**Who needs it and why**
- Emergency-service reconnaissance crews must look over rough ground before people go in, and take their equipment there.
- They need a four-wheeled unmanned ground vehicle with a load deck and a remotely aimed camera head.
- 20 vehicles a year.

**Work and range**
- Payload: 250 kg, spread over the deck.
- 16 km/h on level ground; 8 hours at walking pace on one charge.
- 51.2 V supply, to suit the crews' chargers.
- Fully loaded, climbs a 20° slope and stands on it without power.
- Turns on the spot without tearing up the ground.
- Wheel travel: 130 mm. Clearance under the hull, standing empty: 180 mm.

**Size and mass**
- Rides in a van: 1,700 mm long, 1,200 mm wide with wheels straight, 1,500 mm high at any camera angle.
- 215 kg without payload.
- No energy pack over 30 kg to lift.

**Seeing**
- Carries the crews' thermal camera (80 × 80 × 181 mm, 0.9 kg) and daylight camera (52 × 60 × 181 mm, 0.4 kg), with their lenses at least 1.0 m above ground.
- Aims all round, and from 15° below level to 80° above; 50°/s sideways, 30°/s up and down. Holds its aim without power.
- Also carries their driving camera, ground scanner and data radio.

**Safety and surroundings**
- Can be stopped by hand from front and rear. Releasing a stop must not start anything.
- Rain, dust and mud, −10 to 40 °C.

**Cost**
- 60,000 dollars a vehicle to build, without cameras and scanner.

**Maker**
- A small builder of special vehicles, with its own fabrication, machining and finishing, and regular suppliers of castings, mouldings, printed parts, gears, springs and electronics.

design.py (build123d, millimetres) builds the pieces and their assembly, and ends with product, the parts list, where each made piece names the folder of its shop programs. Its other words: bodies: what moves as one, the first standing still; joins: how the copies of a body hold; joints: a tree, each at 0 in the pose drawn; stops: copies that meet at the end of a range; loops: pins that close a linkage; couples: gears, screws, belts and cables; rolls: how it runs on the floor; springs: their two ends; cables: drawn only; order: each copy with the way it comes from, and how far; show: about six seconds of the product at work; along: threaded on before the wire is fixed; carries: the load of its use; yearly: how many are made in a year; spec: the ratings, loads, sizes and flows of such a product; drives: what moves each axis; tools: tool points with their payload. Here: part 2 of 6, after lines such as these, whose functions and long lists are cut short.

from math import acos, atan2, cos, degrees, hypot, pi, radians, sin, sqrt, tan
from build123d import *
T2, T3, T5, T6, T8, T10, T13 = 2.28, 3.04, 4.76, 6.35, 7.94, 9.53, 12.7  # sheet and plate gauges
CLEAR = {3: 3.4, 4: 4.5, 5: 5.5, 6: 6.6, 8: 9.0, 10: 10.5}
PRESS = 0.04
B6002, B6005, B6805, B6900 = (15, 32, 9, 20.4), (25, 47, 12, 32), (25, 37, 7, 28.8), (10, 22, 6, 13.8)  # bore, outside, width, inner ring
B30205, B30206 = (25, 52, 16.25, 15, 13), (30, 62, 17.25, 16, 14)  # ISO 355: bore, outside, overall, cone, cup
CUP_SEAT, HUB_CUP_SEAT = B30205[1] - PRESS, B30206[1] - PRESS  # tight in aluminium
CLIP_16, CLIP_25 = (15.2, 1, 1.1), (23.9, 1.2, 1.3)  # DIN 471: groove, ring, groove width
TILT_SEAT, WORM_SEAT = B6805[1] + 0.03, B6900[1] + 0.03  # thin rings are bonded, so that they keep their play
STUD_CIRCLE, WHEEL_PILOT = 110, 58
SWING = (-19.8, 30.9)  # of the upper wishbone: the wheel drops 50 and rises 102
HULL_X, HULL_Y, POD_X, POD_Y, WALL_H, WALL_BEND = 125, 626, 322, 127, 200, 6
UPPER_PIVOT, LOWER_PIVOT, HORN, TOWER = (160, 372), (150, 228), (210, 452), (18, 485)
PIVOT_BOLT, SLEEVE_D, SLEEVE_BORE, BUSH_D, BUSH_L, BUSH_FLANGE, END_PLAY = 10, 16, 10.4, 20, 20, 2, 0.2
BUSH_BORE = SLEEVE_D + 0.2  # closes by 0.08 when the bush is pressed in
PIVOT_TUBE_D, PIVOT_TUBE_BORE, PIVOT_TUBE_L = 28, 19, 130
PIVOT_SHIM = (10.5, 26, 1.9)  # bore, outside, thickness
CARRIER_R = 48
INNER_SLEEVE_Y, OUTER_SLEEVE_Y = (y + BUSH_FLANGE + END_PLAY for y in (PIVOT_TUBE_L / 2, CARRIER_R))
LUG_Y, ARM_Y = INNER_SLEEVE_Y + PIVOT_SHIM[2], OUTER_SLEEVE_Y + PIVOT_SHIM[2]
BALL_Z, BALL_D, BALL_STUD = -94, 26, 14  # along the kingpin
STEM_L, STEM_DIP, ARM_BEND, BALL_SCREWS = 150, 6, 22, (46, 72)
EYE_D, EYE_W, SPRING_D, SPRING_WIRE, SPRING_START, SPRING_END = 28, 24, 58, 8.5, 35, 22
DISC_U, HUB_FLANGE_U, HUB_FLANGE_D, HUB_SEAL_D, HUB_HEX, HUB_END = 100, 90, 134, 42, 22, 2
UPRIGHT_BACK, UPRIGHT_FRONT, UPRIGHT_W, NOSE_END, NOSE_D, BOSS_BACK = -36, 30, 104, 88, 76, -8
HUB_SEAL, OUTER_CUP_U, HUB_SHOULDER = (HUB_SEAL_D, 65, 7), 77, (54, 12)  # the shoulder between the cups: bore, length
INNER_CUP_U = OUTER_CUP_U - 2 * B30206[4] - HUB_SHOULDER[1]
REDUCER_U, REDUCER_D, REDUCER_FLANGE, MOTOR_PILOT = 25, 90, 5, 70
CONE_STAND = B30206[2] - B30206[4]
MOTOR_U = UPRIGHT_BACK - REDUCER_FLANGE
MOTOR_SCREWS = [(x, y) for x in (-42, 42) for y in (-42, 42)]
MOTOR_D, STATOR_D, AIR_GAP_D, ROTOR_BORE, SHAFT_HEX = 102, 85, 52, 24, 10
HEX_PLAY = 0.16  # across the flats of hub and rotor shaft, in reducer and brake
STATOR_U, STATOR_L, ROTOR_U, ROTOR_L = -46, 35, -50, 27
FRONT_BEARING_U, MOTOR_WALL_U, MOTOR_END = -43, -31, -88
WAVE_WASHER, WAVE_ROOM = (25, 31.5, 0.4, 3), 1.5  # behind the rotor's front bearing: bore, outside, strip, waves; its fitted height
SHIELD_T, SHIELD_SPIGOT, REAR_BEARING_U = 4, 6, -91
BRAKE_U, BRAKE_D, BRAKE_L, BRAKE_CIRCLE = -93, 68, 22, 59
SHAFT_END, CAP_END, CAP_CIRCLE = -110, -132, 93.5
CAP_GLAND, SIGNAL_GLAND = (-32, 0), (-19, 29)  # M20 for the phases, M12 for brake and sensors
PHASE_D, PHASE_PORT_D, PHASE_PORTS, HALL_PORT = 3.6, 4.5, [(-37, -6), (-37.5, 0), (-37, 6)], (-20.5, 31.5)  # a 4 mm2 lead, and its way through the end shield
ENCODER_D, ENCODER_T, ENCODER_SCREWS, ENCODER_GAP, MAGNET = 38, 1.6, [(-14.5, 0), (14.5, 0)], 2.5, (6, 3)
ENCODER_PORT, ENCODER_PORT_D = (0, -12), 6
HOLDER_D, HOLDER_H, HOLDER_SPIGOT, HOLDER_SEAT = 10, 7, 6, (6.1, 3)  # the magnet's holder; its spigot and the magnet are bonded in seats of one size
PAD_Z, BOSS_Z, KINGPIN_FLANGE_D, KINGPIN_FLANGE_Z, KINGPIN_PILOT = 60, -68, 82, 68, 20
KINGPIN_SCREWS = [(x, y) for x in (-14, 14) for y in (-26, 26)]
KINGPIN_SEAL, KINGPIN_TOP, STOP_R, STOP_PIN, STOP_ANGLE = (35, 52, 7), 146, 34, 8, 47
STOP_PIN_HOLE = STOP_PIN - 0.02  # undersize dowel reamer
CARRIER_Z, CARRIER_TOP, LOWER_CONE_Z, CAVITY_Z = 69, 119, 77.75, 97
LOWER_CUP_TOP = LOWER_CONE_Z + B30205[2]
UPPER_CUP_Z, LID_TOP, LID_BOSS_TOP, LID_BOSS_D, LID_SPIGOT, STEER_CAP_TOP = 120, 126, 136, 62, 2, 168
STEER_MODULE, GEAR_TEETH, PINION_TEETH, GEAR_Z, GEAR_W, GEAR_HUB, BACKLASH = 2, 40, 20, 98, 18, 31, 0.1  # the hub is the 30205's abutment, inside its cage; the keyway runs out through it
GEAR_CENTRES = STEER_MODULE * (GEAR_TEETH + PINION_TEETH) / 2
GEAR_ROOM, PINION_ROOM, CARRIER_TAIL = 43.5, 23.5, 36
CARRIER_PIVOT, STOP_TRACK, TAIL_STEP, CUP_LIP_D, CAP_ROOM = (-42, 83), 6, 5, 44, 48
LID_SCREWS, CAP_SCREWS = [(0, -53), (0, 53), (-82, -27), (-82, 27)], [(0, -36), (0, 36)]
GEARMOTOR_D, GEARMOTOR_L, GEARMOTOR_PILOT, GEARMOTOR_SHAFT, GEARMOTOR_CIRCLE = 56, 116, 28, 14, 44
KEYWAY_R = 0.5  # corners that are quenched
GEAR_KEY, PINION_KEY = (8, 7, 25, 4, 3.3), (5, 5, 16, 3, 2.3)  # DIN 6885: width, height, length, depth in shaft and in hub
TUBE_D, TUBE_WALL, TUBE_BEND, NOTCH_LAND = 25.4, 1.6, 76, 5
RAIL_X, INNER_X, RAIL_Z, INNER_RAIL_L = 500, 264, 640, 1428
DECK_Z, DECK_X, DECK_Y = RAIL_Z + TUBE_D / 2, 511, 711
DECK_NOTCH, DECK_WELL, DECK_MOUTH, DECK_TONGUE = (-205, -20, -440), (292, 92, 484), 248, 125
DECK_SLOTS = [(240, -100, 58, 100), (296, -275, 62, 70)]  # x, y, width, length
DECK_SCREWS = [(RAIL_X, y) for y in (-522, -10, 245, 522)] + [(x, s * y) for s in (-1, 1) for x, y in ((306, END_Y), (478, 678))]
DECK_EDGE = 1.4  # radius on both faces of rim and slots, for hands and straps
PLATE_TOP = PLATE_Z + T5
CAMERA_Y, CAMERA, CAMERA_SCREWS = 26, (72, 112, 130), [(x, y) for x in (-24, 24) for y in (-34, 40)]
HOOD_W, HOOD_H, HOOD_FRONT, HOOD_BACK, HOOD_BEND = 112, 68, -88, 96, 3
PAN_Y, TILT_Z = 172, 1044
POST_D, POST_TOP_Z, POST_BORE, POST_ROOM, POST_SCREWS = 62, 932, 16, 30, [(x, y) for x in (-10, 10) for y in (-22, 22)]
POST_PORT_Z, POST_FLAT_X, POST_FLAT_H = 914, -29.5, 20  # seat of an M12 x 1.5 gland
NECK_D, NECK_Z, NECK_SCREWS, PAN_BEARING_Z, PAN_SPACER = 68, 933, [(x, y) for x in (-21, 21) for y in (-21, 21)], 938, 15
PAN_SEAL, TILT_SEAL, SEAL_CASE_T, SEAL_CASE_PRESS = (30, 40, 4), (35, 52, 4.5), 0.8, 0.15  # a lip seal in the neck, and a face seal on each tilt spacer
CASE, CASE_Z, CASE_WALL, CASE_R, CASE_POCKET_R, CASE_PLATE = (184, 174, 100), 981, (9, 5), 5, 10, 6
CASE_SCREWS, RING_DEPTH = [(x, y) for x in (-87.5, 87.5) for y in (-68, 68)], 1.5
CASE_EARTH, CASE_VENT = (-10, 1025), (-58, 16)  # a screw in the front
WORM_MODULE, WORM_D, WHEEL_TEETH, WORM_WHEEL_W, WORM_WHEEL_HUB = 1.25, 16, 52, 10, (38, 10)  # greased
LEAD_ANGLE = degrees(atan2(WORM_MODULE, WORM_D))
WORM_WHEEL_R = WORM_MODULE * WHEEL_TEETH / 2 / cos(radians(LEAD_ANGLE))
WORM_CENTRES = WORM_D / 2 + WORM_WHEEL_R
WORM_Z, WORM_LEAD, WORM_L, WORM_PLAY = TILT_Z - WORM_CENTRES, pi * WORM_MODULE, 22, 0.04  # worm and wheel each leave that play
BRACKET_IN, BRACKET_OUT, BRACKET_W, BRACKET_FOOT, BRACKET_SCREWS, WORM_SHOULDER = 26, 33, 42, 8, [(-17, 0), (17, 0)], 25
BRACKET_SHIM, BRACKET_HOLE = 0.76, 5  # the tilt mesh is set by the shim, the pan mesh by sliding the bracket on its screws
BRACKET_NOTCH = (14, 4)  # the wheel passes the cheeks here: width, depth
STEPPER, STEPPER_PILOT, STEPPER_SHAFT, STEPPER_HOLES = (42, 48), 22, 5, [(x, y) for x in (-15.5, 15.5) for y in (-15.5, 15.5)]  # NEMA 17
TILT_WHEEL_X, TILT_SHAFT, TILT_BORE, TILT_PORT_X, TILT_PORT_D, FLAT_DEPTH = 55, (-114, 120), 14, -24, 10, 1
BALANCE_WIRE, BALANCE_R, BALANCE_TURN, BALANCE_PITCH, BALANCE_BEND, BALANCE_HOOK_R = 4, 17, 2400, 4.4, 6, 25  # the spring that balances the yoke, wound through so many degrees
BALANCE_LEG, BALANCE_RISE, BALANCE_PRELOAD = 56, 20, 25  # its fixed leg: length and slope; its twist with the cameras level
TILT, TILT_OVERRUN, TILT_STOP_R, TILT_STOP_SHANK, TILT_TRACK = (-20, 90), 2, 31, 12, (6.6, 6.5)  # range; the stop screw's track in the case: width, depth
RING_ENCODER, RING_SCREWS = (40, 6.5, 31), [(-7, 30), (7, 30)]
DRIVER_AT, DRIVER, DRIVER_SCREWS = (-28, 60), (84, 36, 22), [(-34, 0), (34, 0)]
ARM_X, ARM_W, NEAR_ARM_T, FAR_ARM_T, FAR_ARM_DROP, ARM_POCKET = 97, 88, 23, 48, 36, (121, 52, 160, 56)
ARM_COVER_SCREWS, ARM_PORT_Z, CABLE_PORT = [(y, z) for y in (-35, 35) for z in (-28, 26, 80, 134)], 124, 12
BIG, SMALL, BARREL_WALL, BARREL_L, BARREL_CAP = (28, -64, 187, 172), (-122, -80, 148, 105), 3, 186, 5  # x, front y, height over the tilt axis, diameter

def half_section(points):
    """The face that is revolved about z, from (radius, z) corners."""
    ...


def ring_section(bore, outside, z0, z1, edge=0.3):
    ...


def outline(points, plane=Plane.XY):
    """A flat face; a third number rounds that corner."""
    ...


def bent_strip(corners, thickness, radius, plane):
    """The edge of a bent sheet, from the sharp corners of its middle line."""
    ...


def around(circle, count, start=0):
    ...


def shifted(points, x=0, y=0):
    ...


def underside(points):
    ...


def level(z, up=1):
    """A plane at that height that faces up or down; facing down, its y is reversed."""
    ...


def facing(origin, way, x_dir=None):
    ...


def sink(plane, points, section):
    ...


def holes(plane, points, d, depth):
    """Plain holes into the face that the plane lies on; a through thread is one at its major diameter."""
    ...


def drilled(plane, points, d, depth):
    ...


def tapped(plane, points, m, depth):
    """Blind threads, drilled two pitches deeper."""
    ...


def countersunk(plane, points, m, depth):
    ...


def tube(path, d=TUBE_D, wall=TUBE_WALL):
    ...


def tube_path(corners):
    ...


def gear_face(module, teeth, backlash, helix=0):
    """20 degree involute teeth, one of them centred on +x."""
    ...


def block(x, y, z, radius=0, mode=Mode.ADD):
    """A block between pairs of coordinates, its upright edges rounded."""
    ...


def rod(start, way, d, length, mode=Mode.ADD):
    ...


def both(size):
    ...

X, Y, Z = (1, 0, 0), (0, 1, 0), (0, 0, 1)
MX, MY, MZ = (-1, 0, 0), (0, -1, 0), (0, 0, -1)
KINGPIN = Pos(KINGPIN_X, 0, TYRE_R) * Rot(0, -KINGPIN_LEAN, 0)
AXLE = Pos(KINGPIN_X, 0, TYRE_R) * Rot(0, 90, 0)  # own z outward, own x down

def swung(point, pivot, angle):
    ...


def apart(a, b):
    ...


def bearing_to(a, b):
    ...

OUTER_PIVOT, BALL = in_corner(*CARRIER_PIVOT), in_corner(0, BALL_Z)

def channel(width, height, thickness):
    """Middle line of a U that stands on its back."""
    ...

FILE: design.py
def make_deck():
    (left, right, depth), (well_x, well_front, well_back), corner = DECK_NOTCH, DECK_WELL, TUBE_BEND + DECK_X - RAIL_X
    side = [(DECK_X, -DECK_Y, corner), (DECK_X, DECK_Y, corner), (DECK_MOUTH, DECK_Y, 20), (DECK_MOUTH, well_back + 24, 10), (well_x, well_back, 10), (well_x, well_front, 10), (DECK_MOUTH, well_front, 6), (DECK_MOUTH, DECK_TONGUE, 10)]
    with BuildPart() as deck:
        extrude(outline(side + [(-p[0], *p[1:]) for p in side[::-1]] + [(left, -DECK_Y, 4), (left, depth, 6), (right, depth, 6), (right, -DECK_Y, 4)]), T3)
        for s in (-1, 1):
            for x, y, width, length in DECK_SLOTS:
                block((s * x - width / 2, s * x + width / 2), (y - length / 2, y + length / 2), (0, T3), 5, Mode.SUBTRACT)
        fillet([edge for face in (0, -1) for edge in deck.faces().sort_by(Axis.Z)[face].edges()], DECK_EDGE)
        holes(level(T3), [(s * x, y) for s in (-1, 1) for x, y in DECK_SCREWS], CLEAR[5], T3)
    return deck.part


HOOD_LINE = channel(HOOD_W, HOOD_H, T2)


def make_camera_hood():
    """Lies on its back here."""
    with BuildPart() as hood:
        extrude(bent_strip(HOOD_LINE, T2, HOOD_BEND, Plane.XZ.offset(-HOOD_BACK)), HOOD_BACK - HOOD_FRONT, dir=MY)
        extrude(outline([(HOOD_FRONT, 8), (HOOD_FRONT + 34, 14), (HOOD_FRONT + 62, HOOD_H), (HOOD_FRONT, HOOD_H)], Plane.YZ), HOOD_W / 2, both=True, mode=Mode.SUBTRACT)
        holes(level(T2), shifted(CAMERA_SCREWS, y=CAMERA_Y), CLEAR[4], T2)
    return hood.part


# ================================================================ wishbones
def make_upper_arm_plate():
    """Arm and damper horn in one; own y is the height. It arches over all that the drive motor sweeps in lock and travel together. Should the damper's buffer crush, the heel lands on the hull"""
    (px, pz), (ox, oz), (hx, hz) = UPPER_PIVOT, OUTER_PIVOT, HORN
    heel = [(*swung((HULL_X, pz + rise), UPPER_PIVOT, -SWING[1] - 1), 2) for rise in (34, 24)]
    with BuildPart() as plate:
        extrude(outline([(px - 26, pz - 23, 20), (px + 90, pz - 21, 80), (ox + 7, oz - 18, 13), (ox + 22, oz + 12, 13), (hx + 28, pz + 22, 30), (hx + 18, hz + 20, 14), (hx - 7, hz + 20, 14), (px + 11, pz + 46, 12), *heel]), T8)
        holes(level(T8), [UPPER_PIVOT], PIVOT_TUBE_D + 0.2, T8)
        holes(level(T8), [OUTER_PIVOT], CLEAR[PIVOT_BOLT], T8)
        holes(level(T8), [HORN], BUSH_D, T8)
        extrude(outline([(px + 22, pz - 2, 5), (hx + 14, pz - 2, 6), (hx + 2, hz - 20, 5)]), T8, mode=Mode.SUBTRACT)
    return plate.part


LOWER_AXIS = swung((LOWER_PIVOT[0] - BALL[0], LOWER_PIVOT[1] - BALL[1]), (0, 0), -STEM_DIP)
KNEE = (-STEM_L, 0)
LEG_ANGLE, LEG_L = bearing_to(KNEE, LOWER_AXIS), apart(KNEE, LOWER_AXIS) - PIVOT_TUBE_D / 2
LOWER_ARM_LINE = [(-30, 0), KNEE, (KNEE[0] + LEG_L * cos(radians(LEG_ANGLE)), LEG_L * sin(radians(LEG_ANGLE)))]


def make_lower_arm_plate():
    """Cranked under the swinging motor; own origin at the ball."""
    tip, knee, root, straight = 19, 40, PIVOT_TUBE_L / 2 - 8, 14
    leg = Plane((KNEE[0], 0, 0), (cos(radians(LEG_ANGLE)), 0, sin(radians(LEG_ANGLE))), (sin(radians(LEG_ANGLE)), 0, -cos(radians(LEG_ANGLE))))
    with BuildPart() as plate:
        extrude(bent_strip(LOWER_ARM_LINE, T10, ARM_BEND, Plane.XZ), root, both=True)
        for s in (-1, 1):
            extrude(outline([(0, s * tip), (-70, s * tip, 40), (-STEM_L + straight, s * knee), (-STEM_L - 3 * straight, s * knee), (-STEM_L - 3 * straight, s * (root + 1)), (0, s * (root + 1))]), T10, both=True, mode=Mode.SUBTRACT)
            extrude(outline([(-straight, s * knee), (straight + 14, s * knee), (LEG_L - 12, s * root), (LEG_L - 12, s * (root + 1)), (-straight, s * (root + 1))], leg), T10, both=True, mode=Mode.SUBTRACT)
        extrude(outline([(44, 0, 10), (LEG_L - 16, -root + 24, 8), (LEG_L - 16, root - 24, 8)], leg), T10, both=True, mode=Mode.SUBTRACT)
        holes(level(T10 / 2), [(-d, 0) for d in BALL_SCREWS], 8, T10)
    return plate.part


def make_pivot_tube():
    with BuildPart() as pivot:
        tube(tube_path([(0, 0, z) for z in both(PIVOT_TUBE_L)]), PIVOT_TUBE_D, (PIVOT_TUBE_D - PIVOT_TUBE_BORE) / 2)
        for up in (-1, 1):
            drilled(level(up * PIVOT_TUBE_L / 2, up), [(0, 0)], BUSH_D, BUSH_L + 2)
    return pivot.part


BUSH = [(BUSH_BORE / 2, -BUSH_L, 0.3), ((BUSH_D + 2 * PRESS) / 2, -BUSH_L, 0.6), ((BUSH_D + 2 * PRESS) / 2, 0), (PIVOT_TUBE_D / 2 - 1, 0), (PIVOT_TUBE_D / 2 - 1, BUSH_FLANGE, 0.3), (BUSH_BORE / 2, BUSH_FLANGE, 0.5)]
INNER_SLEEVE, OUTER_SLEEVE, TOWER_SLEEVE = (ring_section(SLEEVE_BORE, SLEEVE_D, -y, y, 0.2) for y in (INNER_SLEEVE_Y, OUTER_SLEEVE_Y, EYE_W / 2))  # their bolts are drawn to 35 N m
HORN_BUSH = [(SLEEVE_D / 2 + 0.04, -T8, 0.3), ((BUSH_D + PRESS) / 2, -T8, 0.4), ((BUSH_D + PRESS) / 2, 0), (PIVOT_TUBE_D / 2 - 1, 0), (PIVOT_TUBE_D / 2 - 1, BUSH_FLANGE, 0.3), (SLEEVE_D / 2 + 0.04, BUSH_FLANGE, 0.3)]
HORN_SPACER, HORN_HEAD, HORN_PIN_Y = ring_section(SLEEVE_D + 0.2, 22, EYE_W / 2, ARM_Y - BUSH_FLANGE - 0.5, 0.5), (22, 3), ARM_Y + T8
HORN_CLIP_Y = HORN_PIN_Y + 1  # with play for the fork as welded
HORN_PIN = [(0, -HORN_PIN_Y - HORN_HEAD[1]), (HORN_HEAD[0] / 2, -HORN_PIN_Y - HORN_HEAD[1], 0.5), (HORN_HEAD[0] / 2, -HORN_PIN_Y), (SLEEVE_D / 2, -HORN_PIN_Y), (SLEEVE_D / 2, HORN_CLIP_Y), (CLIP_16[0] / 2, HORN_CLIP_Y),
            (CLIP_16[0] / 2, HORN_CLIP_Y + CLIP_16[2]), (SLEEVE_D / 2, HORN_CLIP_Y + CLIP_16[2]), (SLEEVE_D / 2, HORN_CLIP_Y + 4, 1), (0, HORN_CLIP_Y + 4)]


def turned(section):
    with BuildPart() as piece:
        revolve(half_section(section), Axis.Z)
    return piece.part


def make_pivot_bush():
    return turned(BUSH)


def make_inner_sleeve():
    return turned(INNER_SLEEVE)


def make_outer_sleeve():
    return turned(OUTER_SLEEVE)


def make_tower_sleeve():
    """Takes the bolt's pull, so that the damper's lined inner eye keeps its end play"""
    return turned(TOWER_SLEEVE)


def make_pivot_shim():
    """Spreads a sleeve's end over the fork and is the bush's thrust face. Each pair is picked from five sheet gauges to fill its fork as welded, and drawn at the middle one"""
    bore, outside, thickness = PIVOT_SHIM
    with BuildPart() as shim:
        rod((0, 0, 0), Z, outside, thickness)
        holes(level(thickness), [(0, 0)], bore, thickness)
    return shim.part


def make_horn_bush():
    return turned(HORN_BUSH)


def make_horn_pin():
    """Slides through the damper's lined eye and both plates of the upper wishbone; a circlip keeps it."""
    return turned(HORN_PIN)


def make_horn_spacer():
    return turned(HORN_SPACER)


# ================================================================ wheel drive: own z along the axle, own x down
def on_kingpin(z, up):
    """A plane square to the kingpin, in the upright's frame."""
    return Plane(AXLE.inverse() * KINGPIN * level(z, up).location)


def square_flange(z0, z1, mode=Mode.ADD):
    block(both(UPRIGHT_W), both(UPRIGHT_W), (z0, z1), 10, mode)


SHOULDER_U, HUB_SEAL_U = (INNER_CUP_U + B30206[4], OUTER_CUP_U - B30206[4]), NOSE_END - HUB_SEAL[2]
UPRIGHT_BORE = [(0, UPRIGHT_BACK), (REDUCER_D / 2 + 0.5, UPRIGHT_BACK), (REDUCER_D / 2, UPRIGHT_BACK + 0.5), (REDUCER_D / 2, REDUCER_U + 0.5), (HUB_CUP_SEAT / 2 + 0.5, REDUCER_U + 0.5), (HUB_CUP_SEAT / 2, REDUCER_U + 1),
                (HUB_CUP_SEAT / 2, SHOULDER_U[0]), (HUB_SHOULDER[0] / 2, SHOULDER_U[0]), (HUB_SHOULDER[0] / 2, SHOULDER_U[1]), (HUB_CUP_SEAT / 2, SHOULDER_U[1]), (HUB_CUP_SEAT / 2, HUB_SEAL_U),
                (HUB_SEAL[1] / 2, HUB_SEAL_U), (HUB_SEAL[1] / 2, NOSE_END - 0.5), (HUB_SEAL[1] / 2 + 0.5, NOSE_END), (0, NOSE_END)]

PAD, BOSS, BALL_HOLE = on_kingpin(PAD_Z, 1), on_kingpin(BOSS_Z, -1), 28


def make_upright():
    """Holds the reducer, and the hub's cups, pressed back to back against one shoulder; the kingpin stands on its top pad, the ball joint hangs under its boss."""
    half = UPRIGHT_W / 2
    with BuildPart() as upright:
        extrude(outline([(half, -half, 10), (half, half, 10), (-half - 14, half, 10), (-half - 14, -half, 10)], level(UPRIGHT_BACK)), UPRIGHT_FRONT - UPRIGHT_BACK)
        boss = [(half - 1, 42), (half, 42), (half, 30, 10), (half + 20, 16)]
        extrude(outline(boss + [(p[0], -p[1], *p[2:]) for p in boss[::-1]], level(BOSS_BACK)), UPRIGHT_FRONT - BOSS_BACK)
        rod((0, 0, UPRIGHT_FRONT), Z, NOSE_D, NOSE_END - UPRIGHT_FRONT)
        for plane in (PAD, BOSS):
            split(bisect_by=plane, keep=Keep.BOTTOM)
        revolve(half_section(UPRIGHT_BORE), Axis.Z, mode=Mode.SUBTRACT)
        tapped(level(UPRIGHT_BACK, -1), MOTOR_SCREWS, 8, 17)
        holes(PAD, [(0, 0)], KINGPIN_PILOT, 4)
        tapped(PAD, KINGPIN_SCREWS, 8, 14.5)
        holes(BOSS, [(0, 0)], BALL_STUD, BALL_HOLE)  # M14 x 1.5
    return upright.part


HUB_NUT_U = INNER_CUP_U - CONE_STAND
HUB_THREAD = (HUB_NUT_U - 8, HUB_NUT_U + 1)  # M30 x 1.5 for a DIN 981 locknut
HUB_HEX_END = HUB_THREAD[0] - 0.5
HUB = [(0, HUB_END), (HUB_HEX / sqrt(3), HUB_END, 1), (HUB_HEX / sqrt(3), HUB_HEX_END), (B30206[0] / 2, HUB_HEX_END, 1), (B30206[0] / 2, OUTER_CUP_U + CONE_STAND), (HUB_SEAL_D / 2, OUTER_CUP_U + CONE_STAND, 0.8), (HUB_SEAL_D / 2, HUB_FLANGE_U),
       (HUB_FLANGE_D / 2, HUB_FLANGE_U, 1), (HUB_FLANGE_D / 2, DISC_U, 1), (WHEEL_PILOT / 2 - 0.05, DISC_U), (WHEEL_PILOT / 2 - 0.05, DISC_U + 7, 1), (21, DISC_U + 7, 1), (21, DISC_U - 4), (0, DISC_U - 4)]


def make_hub():
    with BuildPart() as hub:
        revolve(half_section(HUB), Axis.Z)
        with BuildSketch(level(HUB_END)):
            Circle(HUB_HEX)
            RegularPolygon((HUB_HEX - HEX_PLAY) / 2, 6, major_radius=False, mode=Mode.SUBTRACT)
        extrude(amount=HUB_HEX_END - HUB_END, mode=Mode.SUBTRACT)
        holes(level(DISC_U), around(STUD_CIRCLE, 4, 45), 10, DISC_U - HUB_FLANGE_U)
    return hub.part


CONE_RING = ring_section(B30206[0] + 0.1, 37, 0, OUTER_CUP_U + CONE_STAND - HUB_NUT_U - 2 * B30206[3])


def make_cone_spacer():
    """Its length sets the hub bearings' preload, so that the nut is drawn tight. Each is faced to its own bearings, and drawn at the nominal length"""
    return turned(CONE_RING)


MOTOR_FLANGE_D, WAVE_SEAT_U = 2 * hypot(*MOTOR_SCREWS[0]) + 20, FRONT_BEARING_U + B6002[2] + WAVE_ROOM
MOTOR_HOUSING = [(13, MOTOR_WALL_U), (MOTOR_PILOT / 2 - 0.02, MOTOR_WALL_U, 0.5), (MOTOR_PILOT / 2 - 0.02, MOTOR_U), (MOTOR_FLANGE_D / 2, MOTOR_U), (MOTOR_FLANGE_D / 2, MOTOR_U - 7), (MOTOR_D / 2, MOTOR_U - 7), (MOTOR_D / 2, MOTOR_END, 0.5),
                 (STATOR_D / 2, MOTOR_END, 1), (STATOR_D / 2, STATOR_U), (STATOR_D / 2 - 3, STATOR_U), (STATOR_D / 2 - 3, FRONT_BEARING_U), (B6002[1] / 2, FRONT_BEARING_U, 0.5), (B6002[1] / 2, WAVE_SEAT_U), (13, WAVE_SEAT_U)]


def make_motor_housing():
    with BuildPart() as housing:
        revolve(half_section(MOTOR_HOUSING), Axis.Z)
        square_flange(MOTOR_END, MOTOR_WALL_U, Mode.INTERSECT)
        holes(level(MOTOR_U), MOTOR_SCREWS, CLEAR[8], 7)
        tapped(level(MOTOR_END, -1), around(CAP_CIRCLE, 4, 45), 4, 12)
    return housing.part


SHIELD_BACK = MOTOR_END - SHIELD_T
O_RING = (82, 1.5)
GROOVE_R, GROOVE_W = STATOR_D / 2 - 1.15, 2
END_SHIELD = [(13, BRAKE_U), (STATOR_D / 2 - 0.02, BRAKE_U, 0.3), (STATOR_D / 2 - 0.02, SHIELD_BACK), (MOTOR_D / 2, SHIELD_BACK, 0.3), (MOTOR_D / 2, MOTOR_END, 0.3), (STATOR_D / 2 - 0.02, MOTOR_END), (STATOR_D / 2 - 0.02, MOTOR_END + 2),
              (GROOVE_R, MOTOR_END + 2), (GROOVE_R, MOTOR_END + 2 + GROOVE_W), (STATOR_D / 2 - 0.02, MOTOR_END + 2 + GROOVE_W), (STATOR_D / 2 - 0.02, MOTOR_END + SHIELD_SPIGOT, 0.5),
              (B6002[1] / 2, MOTOR_END + SHIELD_SPIGOT, 0.5), (B6002[1] / 2, REAR_BEARING_U), (13, REAR_BEARING_U)]


def make_end_shield():
    with BuildPart() as shield:
        revolve(half_section(END_SHIELD), Axis.Z)
        holes(level(MOTOR_END), around(CAP_CIRCLE, 4, 45), CLEAR[4], SHIELD_T)
        holes(level(BRAKE_U, -1), around(BRAKE_CIRCLE, 3), 4, 12)
        holes(level(BRAKE_U, -1), underside([*PHASE_PORTS, HALL_PORT]), PHASE_PORT_D, 12)  # a hole for each phase, and one for Hall sensors and thermistor
    return shield.part


DRIVE_BOARD_U = SHAFT_END - HOLDER_H - ENCODER_GAP - ENCODER_T
BRAKE_CAP = [(0, CAP_END), (MOTOR_D / 2, CAP_END, 2), (MOTOR_D / 2, SHIELD_BACK, 0.3), (STATOR_D / 2, SHIELD_BACK, 0.3), (STATOR_D / 2, DRIVE_BOARD_U), (0, DRIVE_BOARD_U)]


def make_brake_cap():
    with BuildPart() as cap:
        revolve(half_section(BRAKE_CAP), Axis.Z)
        holes(level(SHIELD_BACK), around(CAP_CIRCLE, 4, 45), CLEAR[4], SHIELD_BACK - CAP_END)
        tapped(level(DRIVE_BOARD_U), [(y, x) for x, y in ENCODER_SCREWS], 3, 6)
        for at, size in ((CAP_GLAND, 20), (SIGNAL_GLAND, 12)):  # pitch 1.5
            holes(level(DRIVE_BOARD_U), [at], size, DRIVE_BOARD_U - CAP_END)
    return cap.part


SUN_END, SUN_L, BRAKE_HEX_L = -14, 16, 15
HEX_R, JOURNAL_R = SHAFT_HEX / sqrt(3), B6002[0] / 2
REAR_SHOULDER = REAR_BEARING_U + B6002[2]
ROTOR_SHAFT = [(0, SHAFT_END), (HEX_R, SHAFT_END, 0.5), (HEX_R, SHAFT_END + BRAKE_HEX_L), (JOURNAL_R, SHAFT_END + BRAKE_HEX_L, 0.5), (JOURNAL_R, REAR_SHOULDER), (10, REAR_SHOULDER), (10, REAR_SHOULDER + 1.5), (ROTOR_BORE / 2 - 0.02, REAR_SHOULDER + 1.5, 0.5),
               (ROTOR_BORE / 2 - 0.02, ROTOR_U), (14, ROTOR_U), (14, FRONT_BEARING_U - 2), (10, FRONT_BEARING_U - 2), (10, FRONT_BEARING_U), (JOURNAL_R, FRONT_BEARING_U), (JOURNAL_R, SUN_END - SUN_L, 0.5), (HEX_R, SUN_END - SUN_L), (HEX_R, SUN_END, 0.5), (0, SUN_END)]


def make_rotor_shaft():
    """Hexagons drive the sun gear and the brake disc."""
    with BuildPart() as shaft:
        revolve(half_section(ROTOR_SHAFT), Axis.Z)
        for z, length in ((SHAFT_END, BRAKE_HEX_L), (SUN_END - SUN_L, SUN_L)):
            with BuildSketch(level(z)):
                Circle(SHAFT_HEX)
                RegularPolygon((SHAFT_HEX - HEX_PLAY) / 2, 6, major_radius=False, mode=Mode.SUBTRACT)
            extrude(amount=length, mode=Mode.SUBTRACT)
        holes(level(SHAFT_END, -1), [(0, 0)], *HOLDER_SEAT)
    return shaft.part


MAGNET_HOLDER = [(0, 0.3 - HOLDER_SEAT[1]), (HOLDER_SPIGOT / 2, 0.3 - HOLDER_SEAT[1], 0.3), (HOLDER_SPIGOT / 2, 0), (HOLDER_D / 2, 0), (HOLDER_D / 2, HOLDER_H, 0.3),
                 (HOLDER_SEAT[0] / 2, HOLDER_H), (HOLDER_SEAT[0] / 2, HOLDER_H - HOLDER_SEAT[1]), (0, HOLDER_H - HOLDER_SEAT[1])]


def make_magnet_holder():
    """Aluminium: holds an encoder's diametral magnet clear of the steel of rotor shaft or kingpin, which would short its field."""
    return turned(MAGNET_HOLDER)


# ================================================================ steering: own z along the kingpin, own x outward
KINGPIN_NUT_Z = UPPER_CUP_Z + B30205[2]
KINGPIN_THREAD = (KINGPIN_NUT_Z - 1, KINGPIN_TOP)  # M25 x 1.5 for a DIN 981 locknut
KEY_Z = GEAR_Z + GEAR_W / 2
KINGPIN_SECTION = [(0, PAD_Z - 3.5), (KINGPIN_PILOT / 2 - 0.02, PAD_Z - 3.5, 0.5), (KINGPIN_PILOT / 2 - 0.02, PAD_Z), (KINGPIN_FLANGE_D / 2, PAD_Z, 0.5), (KINGPIN_FLANGE_D / 2, KINGPIN_FLANGE_Z, 0.5), (KINGPIN_SEAL[0] / 2, KINGPIN_FLANGE_Z),
                   (KINGPIN_SEAL[0] / 2, LOWER_CONE_Z, 0.8), (B30205[0] / 2, LOWER_CONE_Z), (B30205[0] / 2, KINGPIN_TOP, 1), (0, KINGPIN_TOP)]


def make_kingpin():
    width, _, length, depth, _ = GEAR_KEY
    with BuildPart() as kingpin:
        revolve(half_section(KINGPIN_SECTION), Axis.Z)
        countersunk(level(KINGPIN_FLANGE_Z), KINGPIN_SCREWS, 8, KINGPIN_FLANGE_Z - PAD_Z)
        holes(level(KINGPIN_FLANGE_Z), [(STOP_R, 0)], STOP_PIN_HOLE, KINGPIN_FLANGE_Z - PAD_Z)
        holes(level(KINGPIN_TOP), [(0, 0)], *HOLDER_SEAT)
        with BuildSketch(Plane.YZ.offset(B30205[0] / 2 - depth)), Locations((0, KEY_Z)):
            SlotOverall(length, width, rotation=90)
        extrude(amount=depth, mode=Mode.SUBTRACT)
    return kingpin.part


def carrier_plan(z):
    tail = -GEAR_CENTRES - CARRIER_TAIL
    with BuildSketch(level(z)) as plan:
        Circle(CARRIER_R)
        add(outline([(0, -CARRIER_R), (0, CARRIER_R), (-GEAR_CENTRES, CARRIER_R, 12), (tail, 34, 16), (tail, -34, 16), (-GEAR_CENTRES, -CARRIER_R, 12)]))
        with Locations(*LID_SCREWS[:2]):
            Circle(7)
        fillet([v for v in plan.vertices() if abs(v.X) < 8 and 40 < abs(v.Y) < 50], 7)
    return plan.sketch


def stop_track():
    """The stop pin runs in it, and ends the steering both ways."""
    with BuildSketch(level(CARRIER_Z)) as track:
        SlotArc(Edge.make_circle(STOP_R, start_angle=-STOP_ANGLE, end_angle=STOP_ANGLE), STOP_PIN + 1)
    return track.sketch


def make_carrier():
    """Gear case and lower kingpin bearing; the upper wishbone is pinned through it."""
    with BuildPart() as carrier:
        extrude(carrier_plan(CARRIER_Z), CARRIER_TOP - CARRIER_Z)
        holes(level(CARRIER_TOP), [(0, 0)], 2 * GEAR_ROOM, CARRIER_TOP - CAVITY_Z)
        holes(level(CARRIER_TOP), [(-GEAR_CENTRES, 0)], 2 * PINION_ROOM, CARRIER_TOP - CAVITY_Z)
        sink(level(CARRIER_Z, -1), [(0, 0)], [(0, 0), (CUP_SEAT / 2 + 0.5, 0), (CUP_SEAT / 2, -0.5), (CUP_SEAT / 2, CARRIER_Z - LOWER_CUP_TOP), (CUP_LIP_D / 2, CARRIER_Z - LOWER_CUP_TOP), (CUP_LIP_D / 2, CARRIER_Z - CAVITY_Z), (0, CARRIER_Z - CAVITY_Z)])
        block((-GEAR_CENTRES - CARRIER_TAIL, -GEAR_CENTRES - 6), both(2 * CARRIER_R), (CARRIER_Z, CARRIER_Z + TAIL_STEP), mode=Mode.SUBTRACT)  # clears the swinging motor
        tapped(level(CARRIER_TOP), LID_SCREWS, 6, 15)
        holes(facing((CARRIER_PIVOT[0], CARRIER_R, CARRIER_PIVOT[1]), Y), [(0, 0)], BUSH_D, 2 * CARRIER_R)
        extrude(stop_track(), STOP_TRACK, dir=Z, mode=Mode.SUBTRACT)
    return carrier.part


def cap_plan(z):
    with BuildSketch(level(z)) as plan:
        Circle(LID_BOSS_D / 2)
        SlotCenterToCenter(2 * CAP_SCREWS[1][1], 11, rotation=90)
        fillet([v for v in plan.vertices() if abs(v.X) > 4 and 28 < abs(v.Y) < 33], 5)
    return plan.sketch


def make_carrier_lid():
    """Upper kingpin bearing and gearmotor seat; its spigot centres it in the gear room."""
    with BuildPart() as lid:
        extrude(carrier_plan(CARRIER_TOP), LID_TOP - CARRIER_TOP)
        extrude(cap_plan(LID_TOP), LID_BOSS_TOP - LID_TOP)
        rod((0, 0, CARRIER_TOP), MZ, 2 * GEAR_ROOM - 0.1, LID_SPIGOT)
        holes(level(CARRIER_TOP - LID_SPIGOT, -1), [(-GEAR_CENTRES, 0)], 2 * PINION_ROOM + 12, LID_SPIGOT)
        sink(level(LID_BOSS_TOP), [(0, 0)], [(0, 0), (CUP_SEAT / 2 + 0.5, 0), (CUP_SEAT / 2, -0.5), (CUP_SEAT / 2, UPPER_CUP_Z - LID_BOSS_TOP), (CUP_LIP_D / 2, UPPER_CUP_Z - LID_BOSS_TOP), (CUP_LIP_D / 2, -20), (0, -20)])
        holes(level(LID_TOP), [(-GEAR_CENTRES, 0)], GEARMOTOR_PILOT, LID_TOP - CARRIER_TOP)
        holes(level(LID_TOP), LID_SCREWS, CLEAR[6], LID_TOP - CARRIER_TOP)
        countersunk(level(CARRIER_TOP, -1), shifted(around(GEARMOTOR_CIRCLE, 4, 45), -GEAR_CENTRES), 5, LID_TOP - CARRIER_TOP)
        tapped(level(LID_BOSS_TOP), CAP_SCREWS, 4, 9)
    return lid.part


STEER_BOARD_Z, STEER_GLAND = KINGPIN_TOP + HOLDER_H + ENCODER_GAP + ENCODER_T, (0, -ENCODER_PORT[1])


def make_steering_cap():
    with BuildPart() as cap:
        extrude(cap_plan(LID_BOSS_TOP), STEER_CAP_TOP - LID_BOSS_TOP)
        rod((0, 0, LID_BOSS_TOP), MZ, CUP_SEAT - 0.1, 2)
        holes(level(LID_BOSS_TOP - 2, -1), [(0, 0)], CAP_ROOM, STEER_BOARD_Z - LID_BOSS_TOP + 2)
        holes(level(STEER_CAP_TOP), CAP_SCREWS, CLEAR[4], STEER_CAP_TOP - LID_BOSS_TOP)
        tapped(level(STEER_BOARD_Z, -1), ENCODER_SCREWS, 3, 6)
        holes(level(STEER_CAP_TOP), [STEER_GLAND], 12, STEER_CAP_TOP - STEER_BOARD_Z)  # M12 x 1.5
    return cap.part


GEAR_TIP, PINION_TIP = (STEER_MODULE * (teeth + 2) / 2 for teeth in (GEAR_TEETH, PINION_TEETH))
GEAR_FROM, GEAR_TO = LOWER_CONE_Z + B30205[3], KINGPIN_NUT_Z - B30205[3]  # the hub is ground to its own bearings, whose preload it sets; drawn at the nominal length
GEAR_BORE, PINION_BORE = B30205[0] + 0.02, GEARMOTOR_SHAFT + 0.04
GEAR_BLANK = [(GEAR_BORE / 2, GEAR_FROM, 0.5), (GEAR_HUB / 2, GEAR_FROM), (GEAR_HUB / 2, GEAR_Z, 1), (GEAR_TIP, GEAR_Z), (GEAR_TIP, GEAR_Z + GEAR_W), (GEAR_HUB / 2, GEAR_Z + GEAR_W, 1), (GEAR_HUB / 2, GEAR_TO), (GEAR_BORE / 2, GEAR_TO, 0.5)]
PINION_BLANK = [(PINION_BORE / 2, GEAR_Z, 0.5), (PINION_TIP, GEAR_Z), (PINION_TIP, GEAR_Z + GEAR_W), (PINION_BORE / 2, GEAR_Z + GEAR_W, 0.5)]

def spur_gear(blank, teeth, bore, key):
    revolve(half_section(blank), Axis.Z)
    extrude(gear_face(STEER_MODULE, teeth, BACKLASH).moved(Pos(0, 0, GEAR_FROM)), GEAR_TO - GEAR_FROM, mode=Mode.INTERSECT)
    block((0, round(bore) / 2 + key[4]), both(key[0]), (GEAR_FROM, GEAR_TO), KEYWAY_R, Mode.SUBTRACT)


def make_steering_gear():
    with BuildPart() as gear:
        spur_gear(GEAR_BLANK, GEAR_TEETH, GEAR_BORE, GEAR_KEY)
    return gear.part


def make_steering_pinion():
    with BuildPart() as pinion:
        spur_gear(PINION_BLANK, PINION_TEETH, PINION_BORE, PINION_KEY)
    return pinion.part


# ================================================================ pan unit: own z is the height above the floor
HEAD_SHAFT = B6005[0]
BASE_Z, CASE_TOP = CASE_Z - CASE_PLATE, CASE_Z + CASE[2]
UPPER_PAN_Z = PAN_BEARING_Z + B6005[2] + PAN_SPACER
WHEEL_HUB_Z = -WORM_WHEEL_W / 2 - WORM_WHEEL_HUB[1]
SET_SCREW_Z = WHEEL_HUB_Z + WORM_WHEEL_HUB[1] / 2
CIRCLIP_Z = WORM_Z + WORM_WHEEL_W / 2
POST_END, POST_PORT = CIRCLIP_Z + 4, facing((POST_FLAT_X, 0, POST_PORT_Z), MX)
PAN_POST = [(POST_ROOM / 2, PLATE_TOP, 0.5), (POST_D / 2, PLATE_TOP, 0.5), (POST_D / 2, POST_TOP_Z, 1), (PAN_SEAL[0] / 2, POST_TOP_Z), (PAN_SEAL[0] / 2, PAN_BEARING_Z, 0.5), (HEAD_SHAFT / 2, PAN_BEARING_Z), (HEAD_SHAFT / 2, CIRCLIP_Z), (CLIP_25[0] / 2, CIRCLIP_Z),
            (CLIP_25[0] / 2, CIRCLIP_Z + CLIP_25[2]), (HEAD_SHAFT / 2, CIRCLIP_Z + CLIP_25[2]), (HEAD_SHAFT / 2, POST_END, 0.5), (POST_BORE / 2, POST_END, 1), (POST_BORE / 2, POST_TOP_Z - 3), (POST_ROOM / 2, POST_TOP_Z - 10)]


def make_pan_post():
    with BuildPart() as post:
        revolve(half_section(PAN_POST), Axis.Z)
        tapped(level(PLATE_TOP, -1), POST_SCREWS, 6, 13)
        block((-POST_D, POST_FLAT_X), both(POST_D), (POST_PORT_Z - POST_FLAT_H / 2, POST_PORT_Z + POST_FLAT_H / 2), mode=Mode.SUBTRACT)
        holes(POST_PORT, [(0, 0)], 12, -POST_FLAT_X)
        block(both(HEAD_SHAFT), (HEAD_SHAFT / 2 - FLAT_DEPTH, HEAD_SHAFT), (WORM_Z + SET_SCREW_Z - 4, WORM_Z + SET_SCREW_Z + 4), mode=Mode.SUBTRACT)
    return post.part


NECK = [(PAN_SEAL[1] / 2, NECK_Z, 0.3), (NECK_D / 2 - 2, NECK_Z, 0.5), (NECK_D / 2 - 2, BASE_Z - 20), (NECK_D / 2 + 1, BASE_Z - 17), (NECK_D / 2 + 1, BASE_Z, 0.3), (B6005[1] / 2, BASE_Z, 0.5), (B6005[1] / 2, PAN_BEARING_Z),
        (PAN_SEAL[1] / 2 - 1, PAN_BEARING_Z), (PAN_SEAL[1] / 2 - 1, NECK_Z + PAN_SEAL[2]), (PAN_SEAL[1] / 2, NECK_Z + PAN_SEAL[2])]
PAN_INNER_RING, PAN_OUTER_RING = ring_section(HEAD_SHAFT + 0.1, 31, 0, PAN_SPACER), ring_section(41, B6005[1] - 0.1, 0, PAN_SPACER)
TILT_RING = [(HEAD_SHAFT / 2 + 0.05, CASE[0] / 2, 0.2), (14.3, CASE[0] / 2), (14.3, CASE[0] / 2 + 0.5), (TILT_SEAL[0] / 2, CASE[0] / 2 + 0.5), (TILT_SEAL[0] / 2, ARM_X, 0.3), (HEAD_SHAFT / 2 + 0.05, ARM_X, 0.2)]


def make_neck():
    with BuildPart() as neck:
        revolve(half_section(NECK), Axis.Z)
        tapped(level(BASE_Z), NECK_SCREWS, 4, 11.5)
    return neck.part


def make_pan_inner_spacer():
    return turned(PAN_INNER_RING)


def make_pan_outer_spacer():
    return turned(PAN_OUTER_RING)


def make_tilt_spacer():
    """Carries a face seal, and is greased onto the shaft. Each pair is faced to its yoke as welded, for 0.1 of end play, and drawn at the nominal length"""
    return turned(TILT_RING)


BALANCE_START = swung((0, BALANCE_R), (0, 0), -BALANCE_RISE)  # y and z from the tilt axis, where the fixed leg leaves the coil
BALANCE_TIP = swung((-BALANCE_LEG, BALANCE_R), (0, 0), -BALANCE_RISE)
HOOK_LEG = sqrt(BALANCE_HOOK_R ** 2 - BALANCE_R ** 2)
BALANCE_HOOK = swung((HOOK_LEG, BALANCE_R), (0, 0), -BALANCE_RISE - BALANCE_TURN)
BALANCE_X, HOOK_X = 14, TILT_WHEEL_X + WORM_WHEEL_W / 2 - 1
WHEEL_HOOK = (-BALANCE_HOOK[0], BALANCE_HOOK[1])
PAN_DRIVE, TILT_DRIVE = Pos(0, -WORM_CENTRES, WORM_Z) * Rot(0, 0, 180), Pos(TILT_WHEEL_X, 0, WORM_Z) * Rot(0, 0, 90)  # own x runs along the worm to its motor


BRACKET_PLACES = [tuple((drive * Pos(*p)).position)[:2] for drive in (PAN_DRIVE, TILT_DRIVE) for p in BRACKET_SCREWS]
BASE_SCREWS = CASE_SCREWS + shifted(DRIVER_SCREWS, *DRIVER_AT)
BASE_PORT, BASE_RECESS, TILT_LIP_D = 36, UPPER_PAN_Z + B6005[2] - BASE_Z, 33
CASE_ROOM = (CASE[0] - 2 * CASE_WALL[0], CASE[1] - 2 * CASE_WALL[1])
CASE_FRONT = facing((0, -CASE[1] / 2, 0), MY)


def case_ring():
    """The groove round the boss in the case's front."""
    with BuildSketch(facing((-50, -CASE[1] / 2, TILT_Z - 12), MY)) as groove:
        Circle(26)
        Circle(22, mode=Mode.SUBTRACT)
    return groove.sketch


def tilt_track():
    """The far arm's stop screw runs in it, and ends the tilt both ways before a camera can strike"""
    slack = degrees((TILT_TRACK[0] - 6) / 2 / TILT_STOP_R) - TILT_OVERRUN
    with BuildSketch(facing((CASE[0] / 2, 0, TILT_Z), X)) as track:
        SlotArc(Edge.make_circle(TILT_STOP_R, start_angle=90 - TILT[1] + slack, end_angle=90 - TILT[0] - slack), TILT_TRACK[0])
    return track.sketch


def make_case_base():
    with BuildPart() as base:
        block(both(CASE[0]), both(CASE[1]), (BASE_Z, CASE_Z), CASE_R)
        holes(level(CASE_Z), [(0, 0)], BASE_PORT, CASE_PLATE)
        holes(level(BASE_Z, -1), [(0, 0)], B6005[1], BASE_RECESS)  # the bearing pilots it
        countersunk(level(CASE_Z), NECK_SCREWS, 4, CASE_PLATE)
        countersunk(level(BASE_Z, -1), underside(BASE_SCREWS), 4, CASE_PLATE)
        countersunk(level(BASE_Z, -1), underside(RING_SCREWS), 3, CASE_PLATE)
        holes(level(CASE_Z), BRACKET_PLACES, BRACKET_HOLE, CASE_PLATE)
        holes(level(CASE_Z), [CASE_VENT], 12, CASE_PLATE)  # M12 x 1.5
    return base.part


def make_case():
    with BuildPart() as case:
        block(both(CASE[0]), both(CASE[1]), (CASE_Z, CASE_TOP), CASE_R)
        block(both(CASE_ROOM[0]), both(CASE_ROOM[1]), (CASE_Z, CASE_TOP), CASE_POCKET_R, Mode.SUBTRACT)
        for z, up in ((CASE_Z, -1), (CASE_TOP, 1)):
            tapped(level(z, up), CASE_SCREWS, 4, 11.5)
        for s in (-1, 1):  # tilt bearing seats
            sink(facing((s * CASE[0] / 2, 0, TILT_Z), (s, 0, 0)), [(0, 0)], [(0, 0), (TILT_SEAT / 2 + 0.3, 0), (TILT_SEAT / 2, -0.3), (TILT_SEAT / 2, -B6805[2]), (TILT_LIP_D / 2, -B6805[2]), (TILT_LIP_D / 2, -CASE_WALL[0]), (0, -CASE_WALL[0])])
        countersunk(facing((-CASE[0] / 2, 0, TILT_Z), MX, Z), RING_SCREWS, 3, CASE_WALL[0])
        extrude(case_ring(), RING_DEPTH, dir=Y, mode=Mode.SUBTRACT)
        holes(CASE_FRONT, [CASE_EARTH], 3, CASE_WALL[1])
        extrude(tilt_track(), TILT_TRACK[1], dir=MX, mode=Mode.SUBTRACT)
    return case.part


def spring_seat():
    """Takes the fixed leg of the balance spring"""
    with BuildSketch(level(CASE_TOP - LID_SPIGOT)) as seat, Locations((BALANCE_X, BALANCE_TIP[0] + 4)):
        SlotOverall(28, BALANCE_WIRE + 2, rotation=90)
    return seat.sketch


def make_case_lid():
    with BuildPart() as lid:
        block(both(CASE[0]), both(CASE[1]), (CASE_TOP, CASE_TOP + CASE_PLATE), CASE_R)
        chamfer(lid.faces().sort_by(Axis.Z)[-1].edges(), 2)
        holes(level(CASE_TOP + CASE_PLATE), CASE_SCREWS, CLEAR[4], CASE_PLATE)
        block(both(CASE_ROOM[0] - 0.4), both(CASE_ROOM[1] - 0.4), (CASE_TOP - 2, CASE_TOP), CASE_POCKET_R)
        extrude(spring_seat(), LID_SPIGOT, dir=Z, mode=Mode.SUBTRACT)
    return lid.part


def make_worm_bracket():
    """Own x along the worm; the stepper's face lies at +x. One bore takes both bearings and the stepper's pilot, and the bearings are bonded with the stepper on, so that all run in line"""
    foot = CASE_Z + BRACKET_SHIM - WORM_Z
    with BuildPart() as bracket:
        block(both(2 * BRACKET_OUT), both(BRACKET_W), (foot, BRACKET_W / 2))
        block(both(2 * BRACKET_IN), both(BRACKET_W), (foot + BRACKET_FOOT, BRACKET_W / 2), mode=Mode.SUBTRACT)
        for s in (-1, 1):
            block(both(2 * BRACKET_IN), sorted((s * BRACKET_FOOT, s * BRACKET_W)), (foot, 0), 3.5, Mode.SUBTRACT)
        side, notch = BRACKET_W / 2, BRACKET_W / 2 - BRACKET_NOTCH[1]
        block(both(2 * BRACKET_OUT), both(BRACKET_NOTCH[0]), (notch, side), mode=Mode.SUBTRACT)
        block(both(2 * BRACKET_OUT), (-side, -notch), both(BRACKET_NOTCH[0]), mode=Mode.SUBTRACT)
        motor_face = facing((BRACKET_OUT, 0, 0), X)
        holes(motor_face, [(0, 0)], WORM_SEAT, BRACKET_OUT + WORM_SHOULDER + B6900[2])
        holes(motor_face, [(0, 0)], B6900[1] - 3, 2 * BRACKET_OUT)
        holes(motor_face, STEPPER_HOLES, CLEAR[3], BRACKET_OUT - BRACKET_IN)
        holes(facing((-BRACKET_IN, 0, 0), X), STEPPER_HOLES, 6, BRACKET_OUT - BRACKET_IN)  # the key reaches the motor screws through these
        holes(level(foot, -1), BRACKET_SCREWS, 4, BRACKET_FOOT)
    return bracket.part


def make_bracket_shim():
    """Picked from the sheet gauges for 0.08 of backlash, and drawn at the middle one"""
    with BuildPart() as shim:
        block(both(2 * BRACKET_OUT), both(2 * BRACKET_FOOT), (0, BRACKET_SHIM), 2)
        holes(level(BRACKET_SHIM), BRACKET_SCREWS, BRACKET_HOLE, BRACKET_SHIM)
    return shim.part


WORM_TIP, WORM_ROOT, WORM_END, WORM_BORE_L, WORM_SET_Z = WORM_D / 2 + WORM_MODULE, WORM_D / 2 - 1.25 * WORM_MODULE, WORM_SHOULDER + B6900[2] - 0.5, 18, 19
WORM_NECK = 6.3  # radius
WORM_GAP = WORM_LEAD / 2 + WORM_PLAY - 2.5 * WORM_MODULE * tan(radians(20))  # width at the root
WORM_BLANK = [(0, -WORM_END), (B6900[0] / 2, -WORM_END, 0.4), (B6900[0] / 2, -WORM_SHOULDER), (WORM_NECK, -WORM_SHOULDER), (WORM_NECK, -WORM_L / 2), (WORM_TIP, -WORM_L / 2), (WORM_TIP, WORM_L / 2), (WORM_NECK, WORM_L / 2), (WORM_NECK, WORM_SHOULDER),
              (B6900[0] / 2, WORM_SHOULDER), (B6900[0] / 2, WORM_END, 0.4), (0, WORM_END)]


def make_worm():
    """Single start, right hand"""
    flank = (WORM_TIP + 0.2 - WORM_ROOT) * tan(radians(20))
    groove = half_section([(WORM_ROOT, -WORM_GAP / 2), (WORM_TIP + 0.2, -WORM_GAP / 2 - flank), (WORM_TIP + 0.2, WORM_GAP / 2 + flank), (WORM_ROOT, WORM_GAP / 2)])
    turn = Solid.sweep(groove, Wire([Edge.make_helix(WORM_LEAD, WORM_LEAD, WORM_D / 2)]), is_frenet=True)
    with BuildPart() as worm:
        revolve(half_section(WORM_BLANK), Axis.Z)
        for k in range(-4, 4):
            add(turn.moved(Pos(0, 0, k * WORM_LEAD)), mode=Mode.SUBTRACT, clean=False)
        drilled(level(WORM_END), [(0, 0)], STEPPER_SHAFT + 0.02, WORM_BORE_L)
        holes(facing((0, -WORM_NECK, WORM_SET_Z), MY), [(0, 0)], 4, WORM_NECK)
    return worm.part


WORM_WHEEL_TIP = WORM_WHEEL_R + WORM_MODULE
WORM_WHEEL_BLANK = [(HEAD_SHAFT / 2 + 0.01, WHEEL_HUB_Z, 0.4), (WORM_WHEEL_HUB[0] / 2, WHEEL_HUB_Z, 0.4), (WORM_WHEEL_HUB[0] / 2, -WORM_WHEEL_W / 2), (WORM_WHEEL_TIP, -WORM_WHEEL_W / 2), (WORM_WHEEL_TIP, WORM_WHEEL_W / 2), (HEAD_SHAFT / 2 + 0.01, WORM_WHEEL_W / 2, 0.4)]


def make_worm_wheel():
    """Helical teeth at the worm's lead angle"""
    twist = degrees(WORM_WHEEL_W * tan(radians(LEAD_ANGLE)) / WORM_WHEEL_R)
    teeth = gear_face(WORM_MODULE, WHEEL_TEETH, WORM_PLAY, LEAD_ANGLE).moved(Location((0, 0, -WORM_WHEEL_W / 2), (0, 0, -twist / 2)))
    with BuildPart() as wheel:
        add(Solid.extrude_linear_with_rotation(teeth, (0, 0, -WORM_WHEEL_W / 2), (0, 0, WORM_WHEEL_W), twist))
        revolve(half_section([(0, WHEEL_HUB_Z), *WORM_WHEEL_BLANK[1:3], (0, -WORM_WHEEL_W / 2)]), Axis.Z)
        bore = HEAD_SHAFT / 2 + 0.01
        revolve(half_section([(0, WHEEL_HUB_Z), (bore + 0.4, WHEEL_HUB_Z), (bore, WHEEL_HUB_Z + 0.4), (bore, WORM_WHEEL_W / 2 - 0.4), (bore + 0.4, WORM_WHEEL_W / 2), (0, WORM_WHEEL_W / 2)]), Axis.Z, mode=Mode.SUBTRACT)
        holes(facing((0, WORM_WHEEL_HUB[0] / 2, SET_SCREW_Z), Y), [(0, 0)], 6, WORM_WHEEL_HUB[0] / 2)
        holes(level(WORM_WHEEL_W / 2), [WHEEL_HOOK], BALANCE_WIRE + 0.2, WORM_WHEEL_W)  # on the tilt wheel, the balance spring hooks in here
    return wheel.part


def make_balance_spring():
    """Winds up as the cameras tilt back, at 3.5 N m a radian, and leaves the worm 2.3 of their 7.9 N m. Own origin where pan and tilt axes cross"""
    length, at = BALANCE_PITCH * BALANCE_TURN / 360, lambda x, p: Vector(x, *p)
    axis = Plane((BALANCE_X, 0, 0), at(0, BALANCE_START), X)
    coil = axis.from_local_coords(Edge.make_helix(BALANCE_PITCH, length, BALANCE_R, lefthand=True))
    with BuildLine() as path:
        Line(at(BALANCE_X, BALANCE_TIP), coil @ 0)
        add(coil)
        FilletPolyline(coil @ 1, at(BALANCE_X + length, BALANCE_HOOK), at(HOOK_X, BALANCE_HOOK), radius=BALANCE_BEND)
    with BuildPart() as spring:
        with BuildSketch(Plane(path.wire() @ 0, z_dir=path.wire() % 0)):
            Circle(BALANCE_WIRE / 2)
        sweep(path=path.wire(), transition=Transition.TRANSFORMED)
    return spring.part


# ================================================================ tilting yoke: own origin where pan and tilt axes cross
TILT_TUBE = ring_section(TILT_BORE, HEAD_SHAFT, *TILT_SHAFT, 0.6)
ARM_SET_X = ARM_X + 10


def make_tilt_shaft():
    """Own z along the axis, own y up; flats take the set screws"""
    with BuildPart() as shaft:
        revolve(half_section(TILT_TUBE), Axis.Z)
        for z, side in ((-ARM_SET_X, -1), (ARM_SET_X, -1), (TILT_WHEEL_X - SET_SCREW_Z, 1)):
            block(both(HEAD_SHAFT), sorted((side * (HEAD_SHAFT / 2 - FLAT_DEPTH), side * HEAD_SHAFT)), (z - 4, z + 4), mode=Mode.SUBTRACT)
        with BuildSketch(Plane.XZ.offset(-HEAD_SHAFT / 2)), Locations((0, TILT_PORT_X)):
            SlotOverall(3 * TILT_PORT_D, TILT_PORT_D, rotation=90)
        extrude(amount=HEAD_SHAFT / 2, mode=Mode.SUBTRACT)
    return shaft.part


def barrel_room(barrel):
    x, _, z, d = barrel
    rod((x, -ARM_W, z), Y, d, 2 * ARM_W, Mode.SUBTRACT)


def make_near_arm():
    with BuildPart() as arm:
        extrude(outline([(-ARM_W / 2, 0), (ARM_W / 2, 0), (ARM_W / 2, SMALL[2] - 30), (-ARM_W / 2, SMALL[2] - 30)], Plane.YZ.offset(-ARM_X)), -NEAR_ARM_T)
        rod((-ARM_X, 0, 0), MX, ARM_W, NEAR_ARM_T)
        barrel_room(SMALL)
        holes(facing((-ARM_X, 0, 0), X), [(0, 0)], HEAD_SHAFT + 0.02, NEAR_ARM_T)
        holes(level(-ARM_W / 2, -1), [(-ARM_SET_X, 0)], 6, ARM_W / 2)
    return arm.part


FAR_FACE, FAR_TOP = ARM_X + FAR_ARM_T, ARM_COVER_SCREWS[-1][1] + 8


def arm_pocket():
    _, width, height, middle = ARM_POCKET
    return outline([(y, middle + z, 11) for y, z in ((-width / 2, -height / 2), (width / 2, -height / 2), (width / 2, height / 2), (-width / 2, height / 2))], facing((FAR_FACE, 0, 0), X))
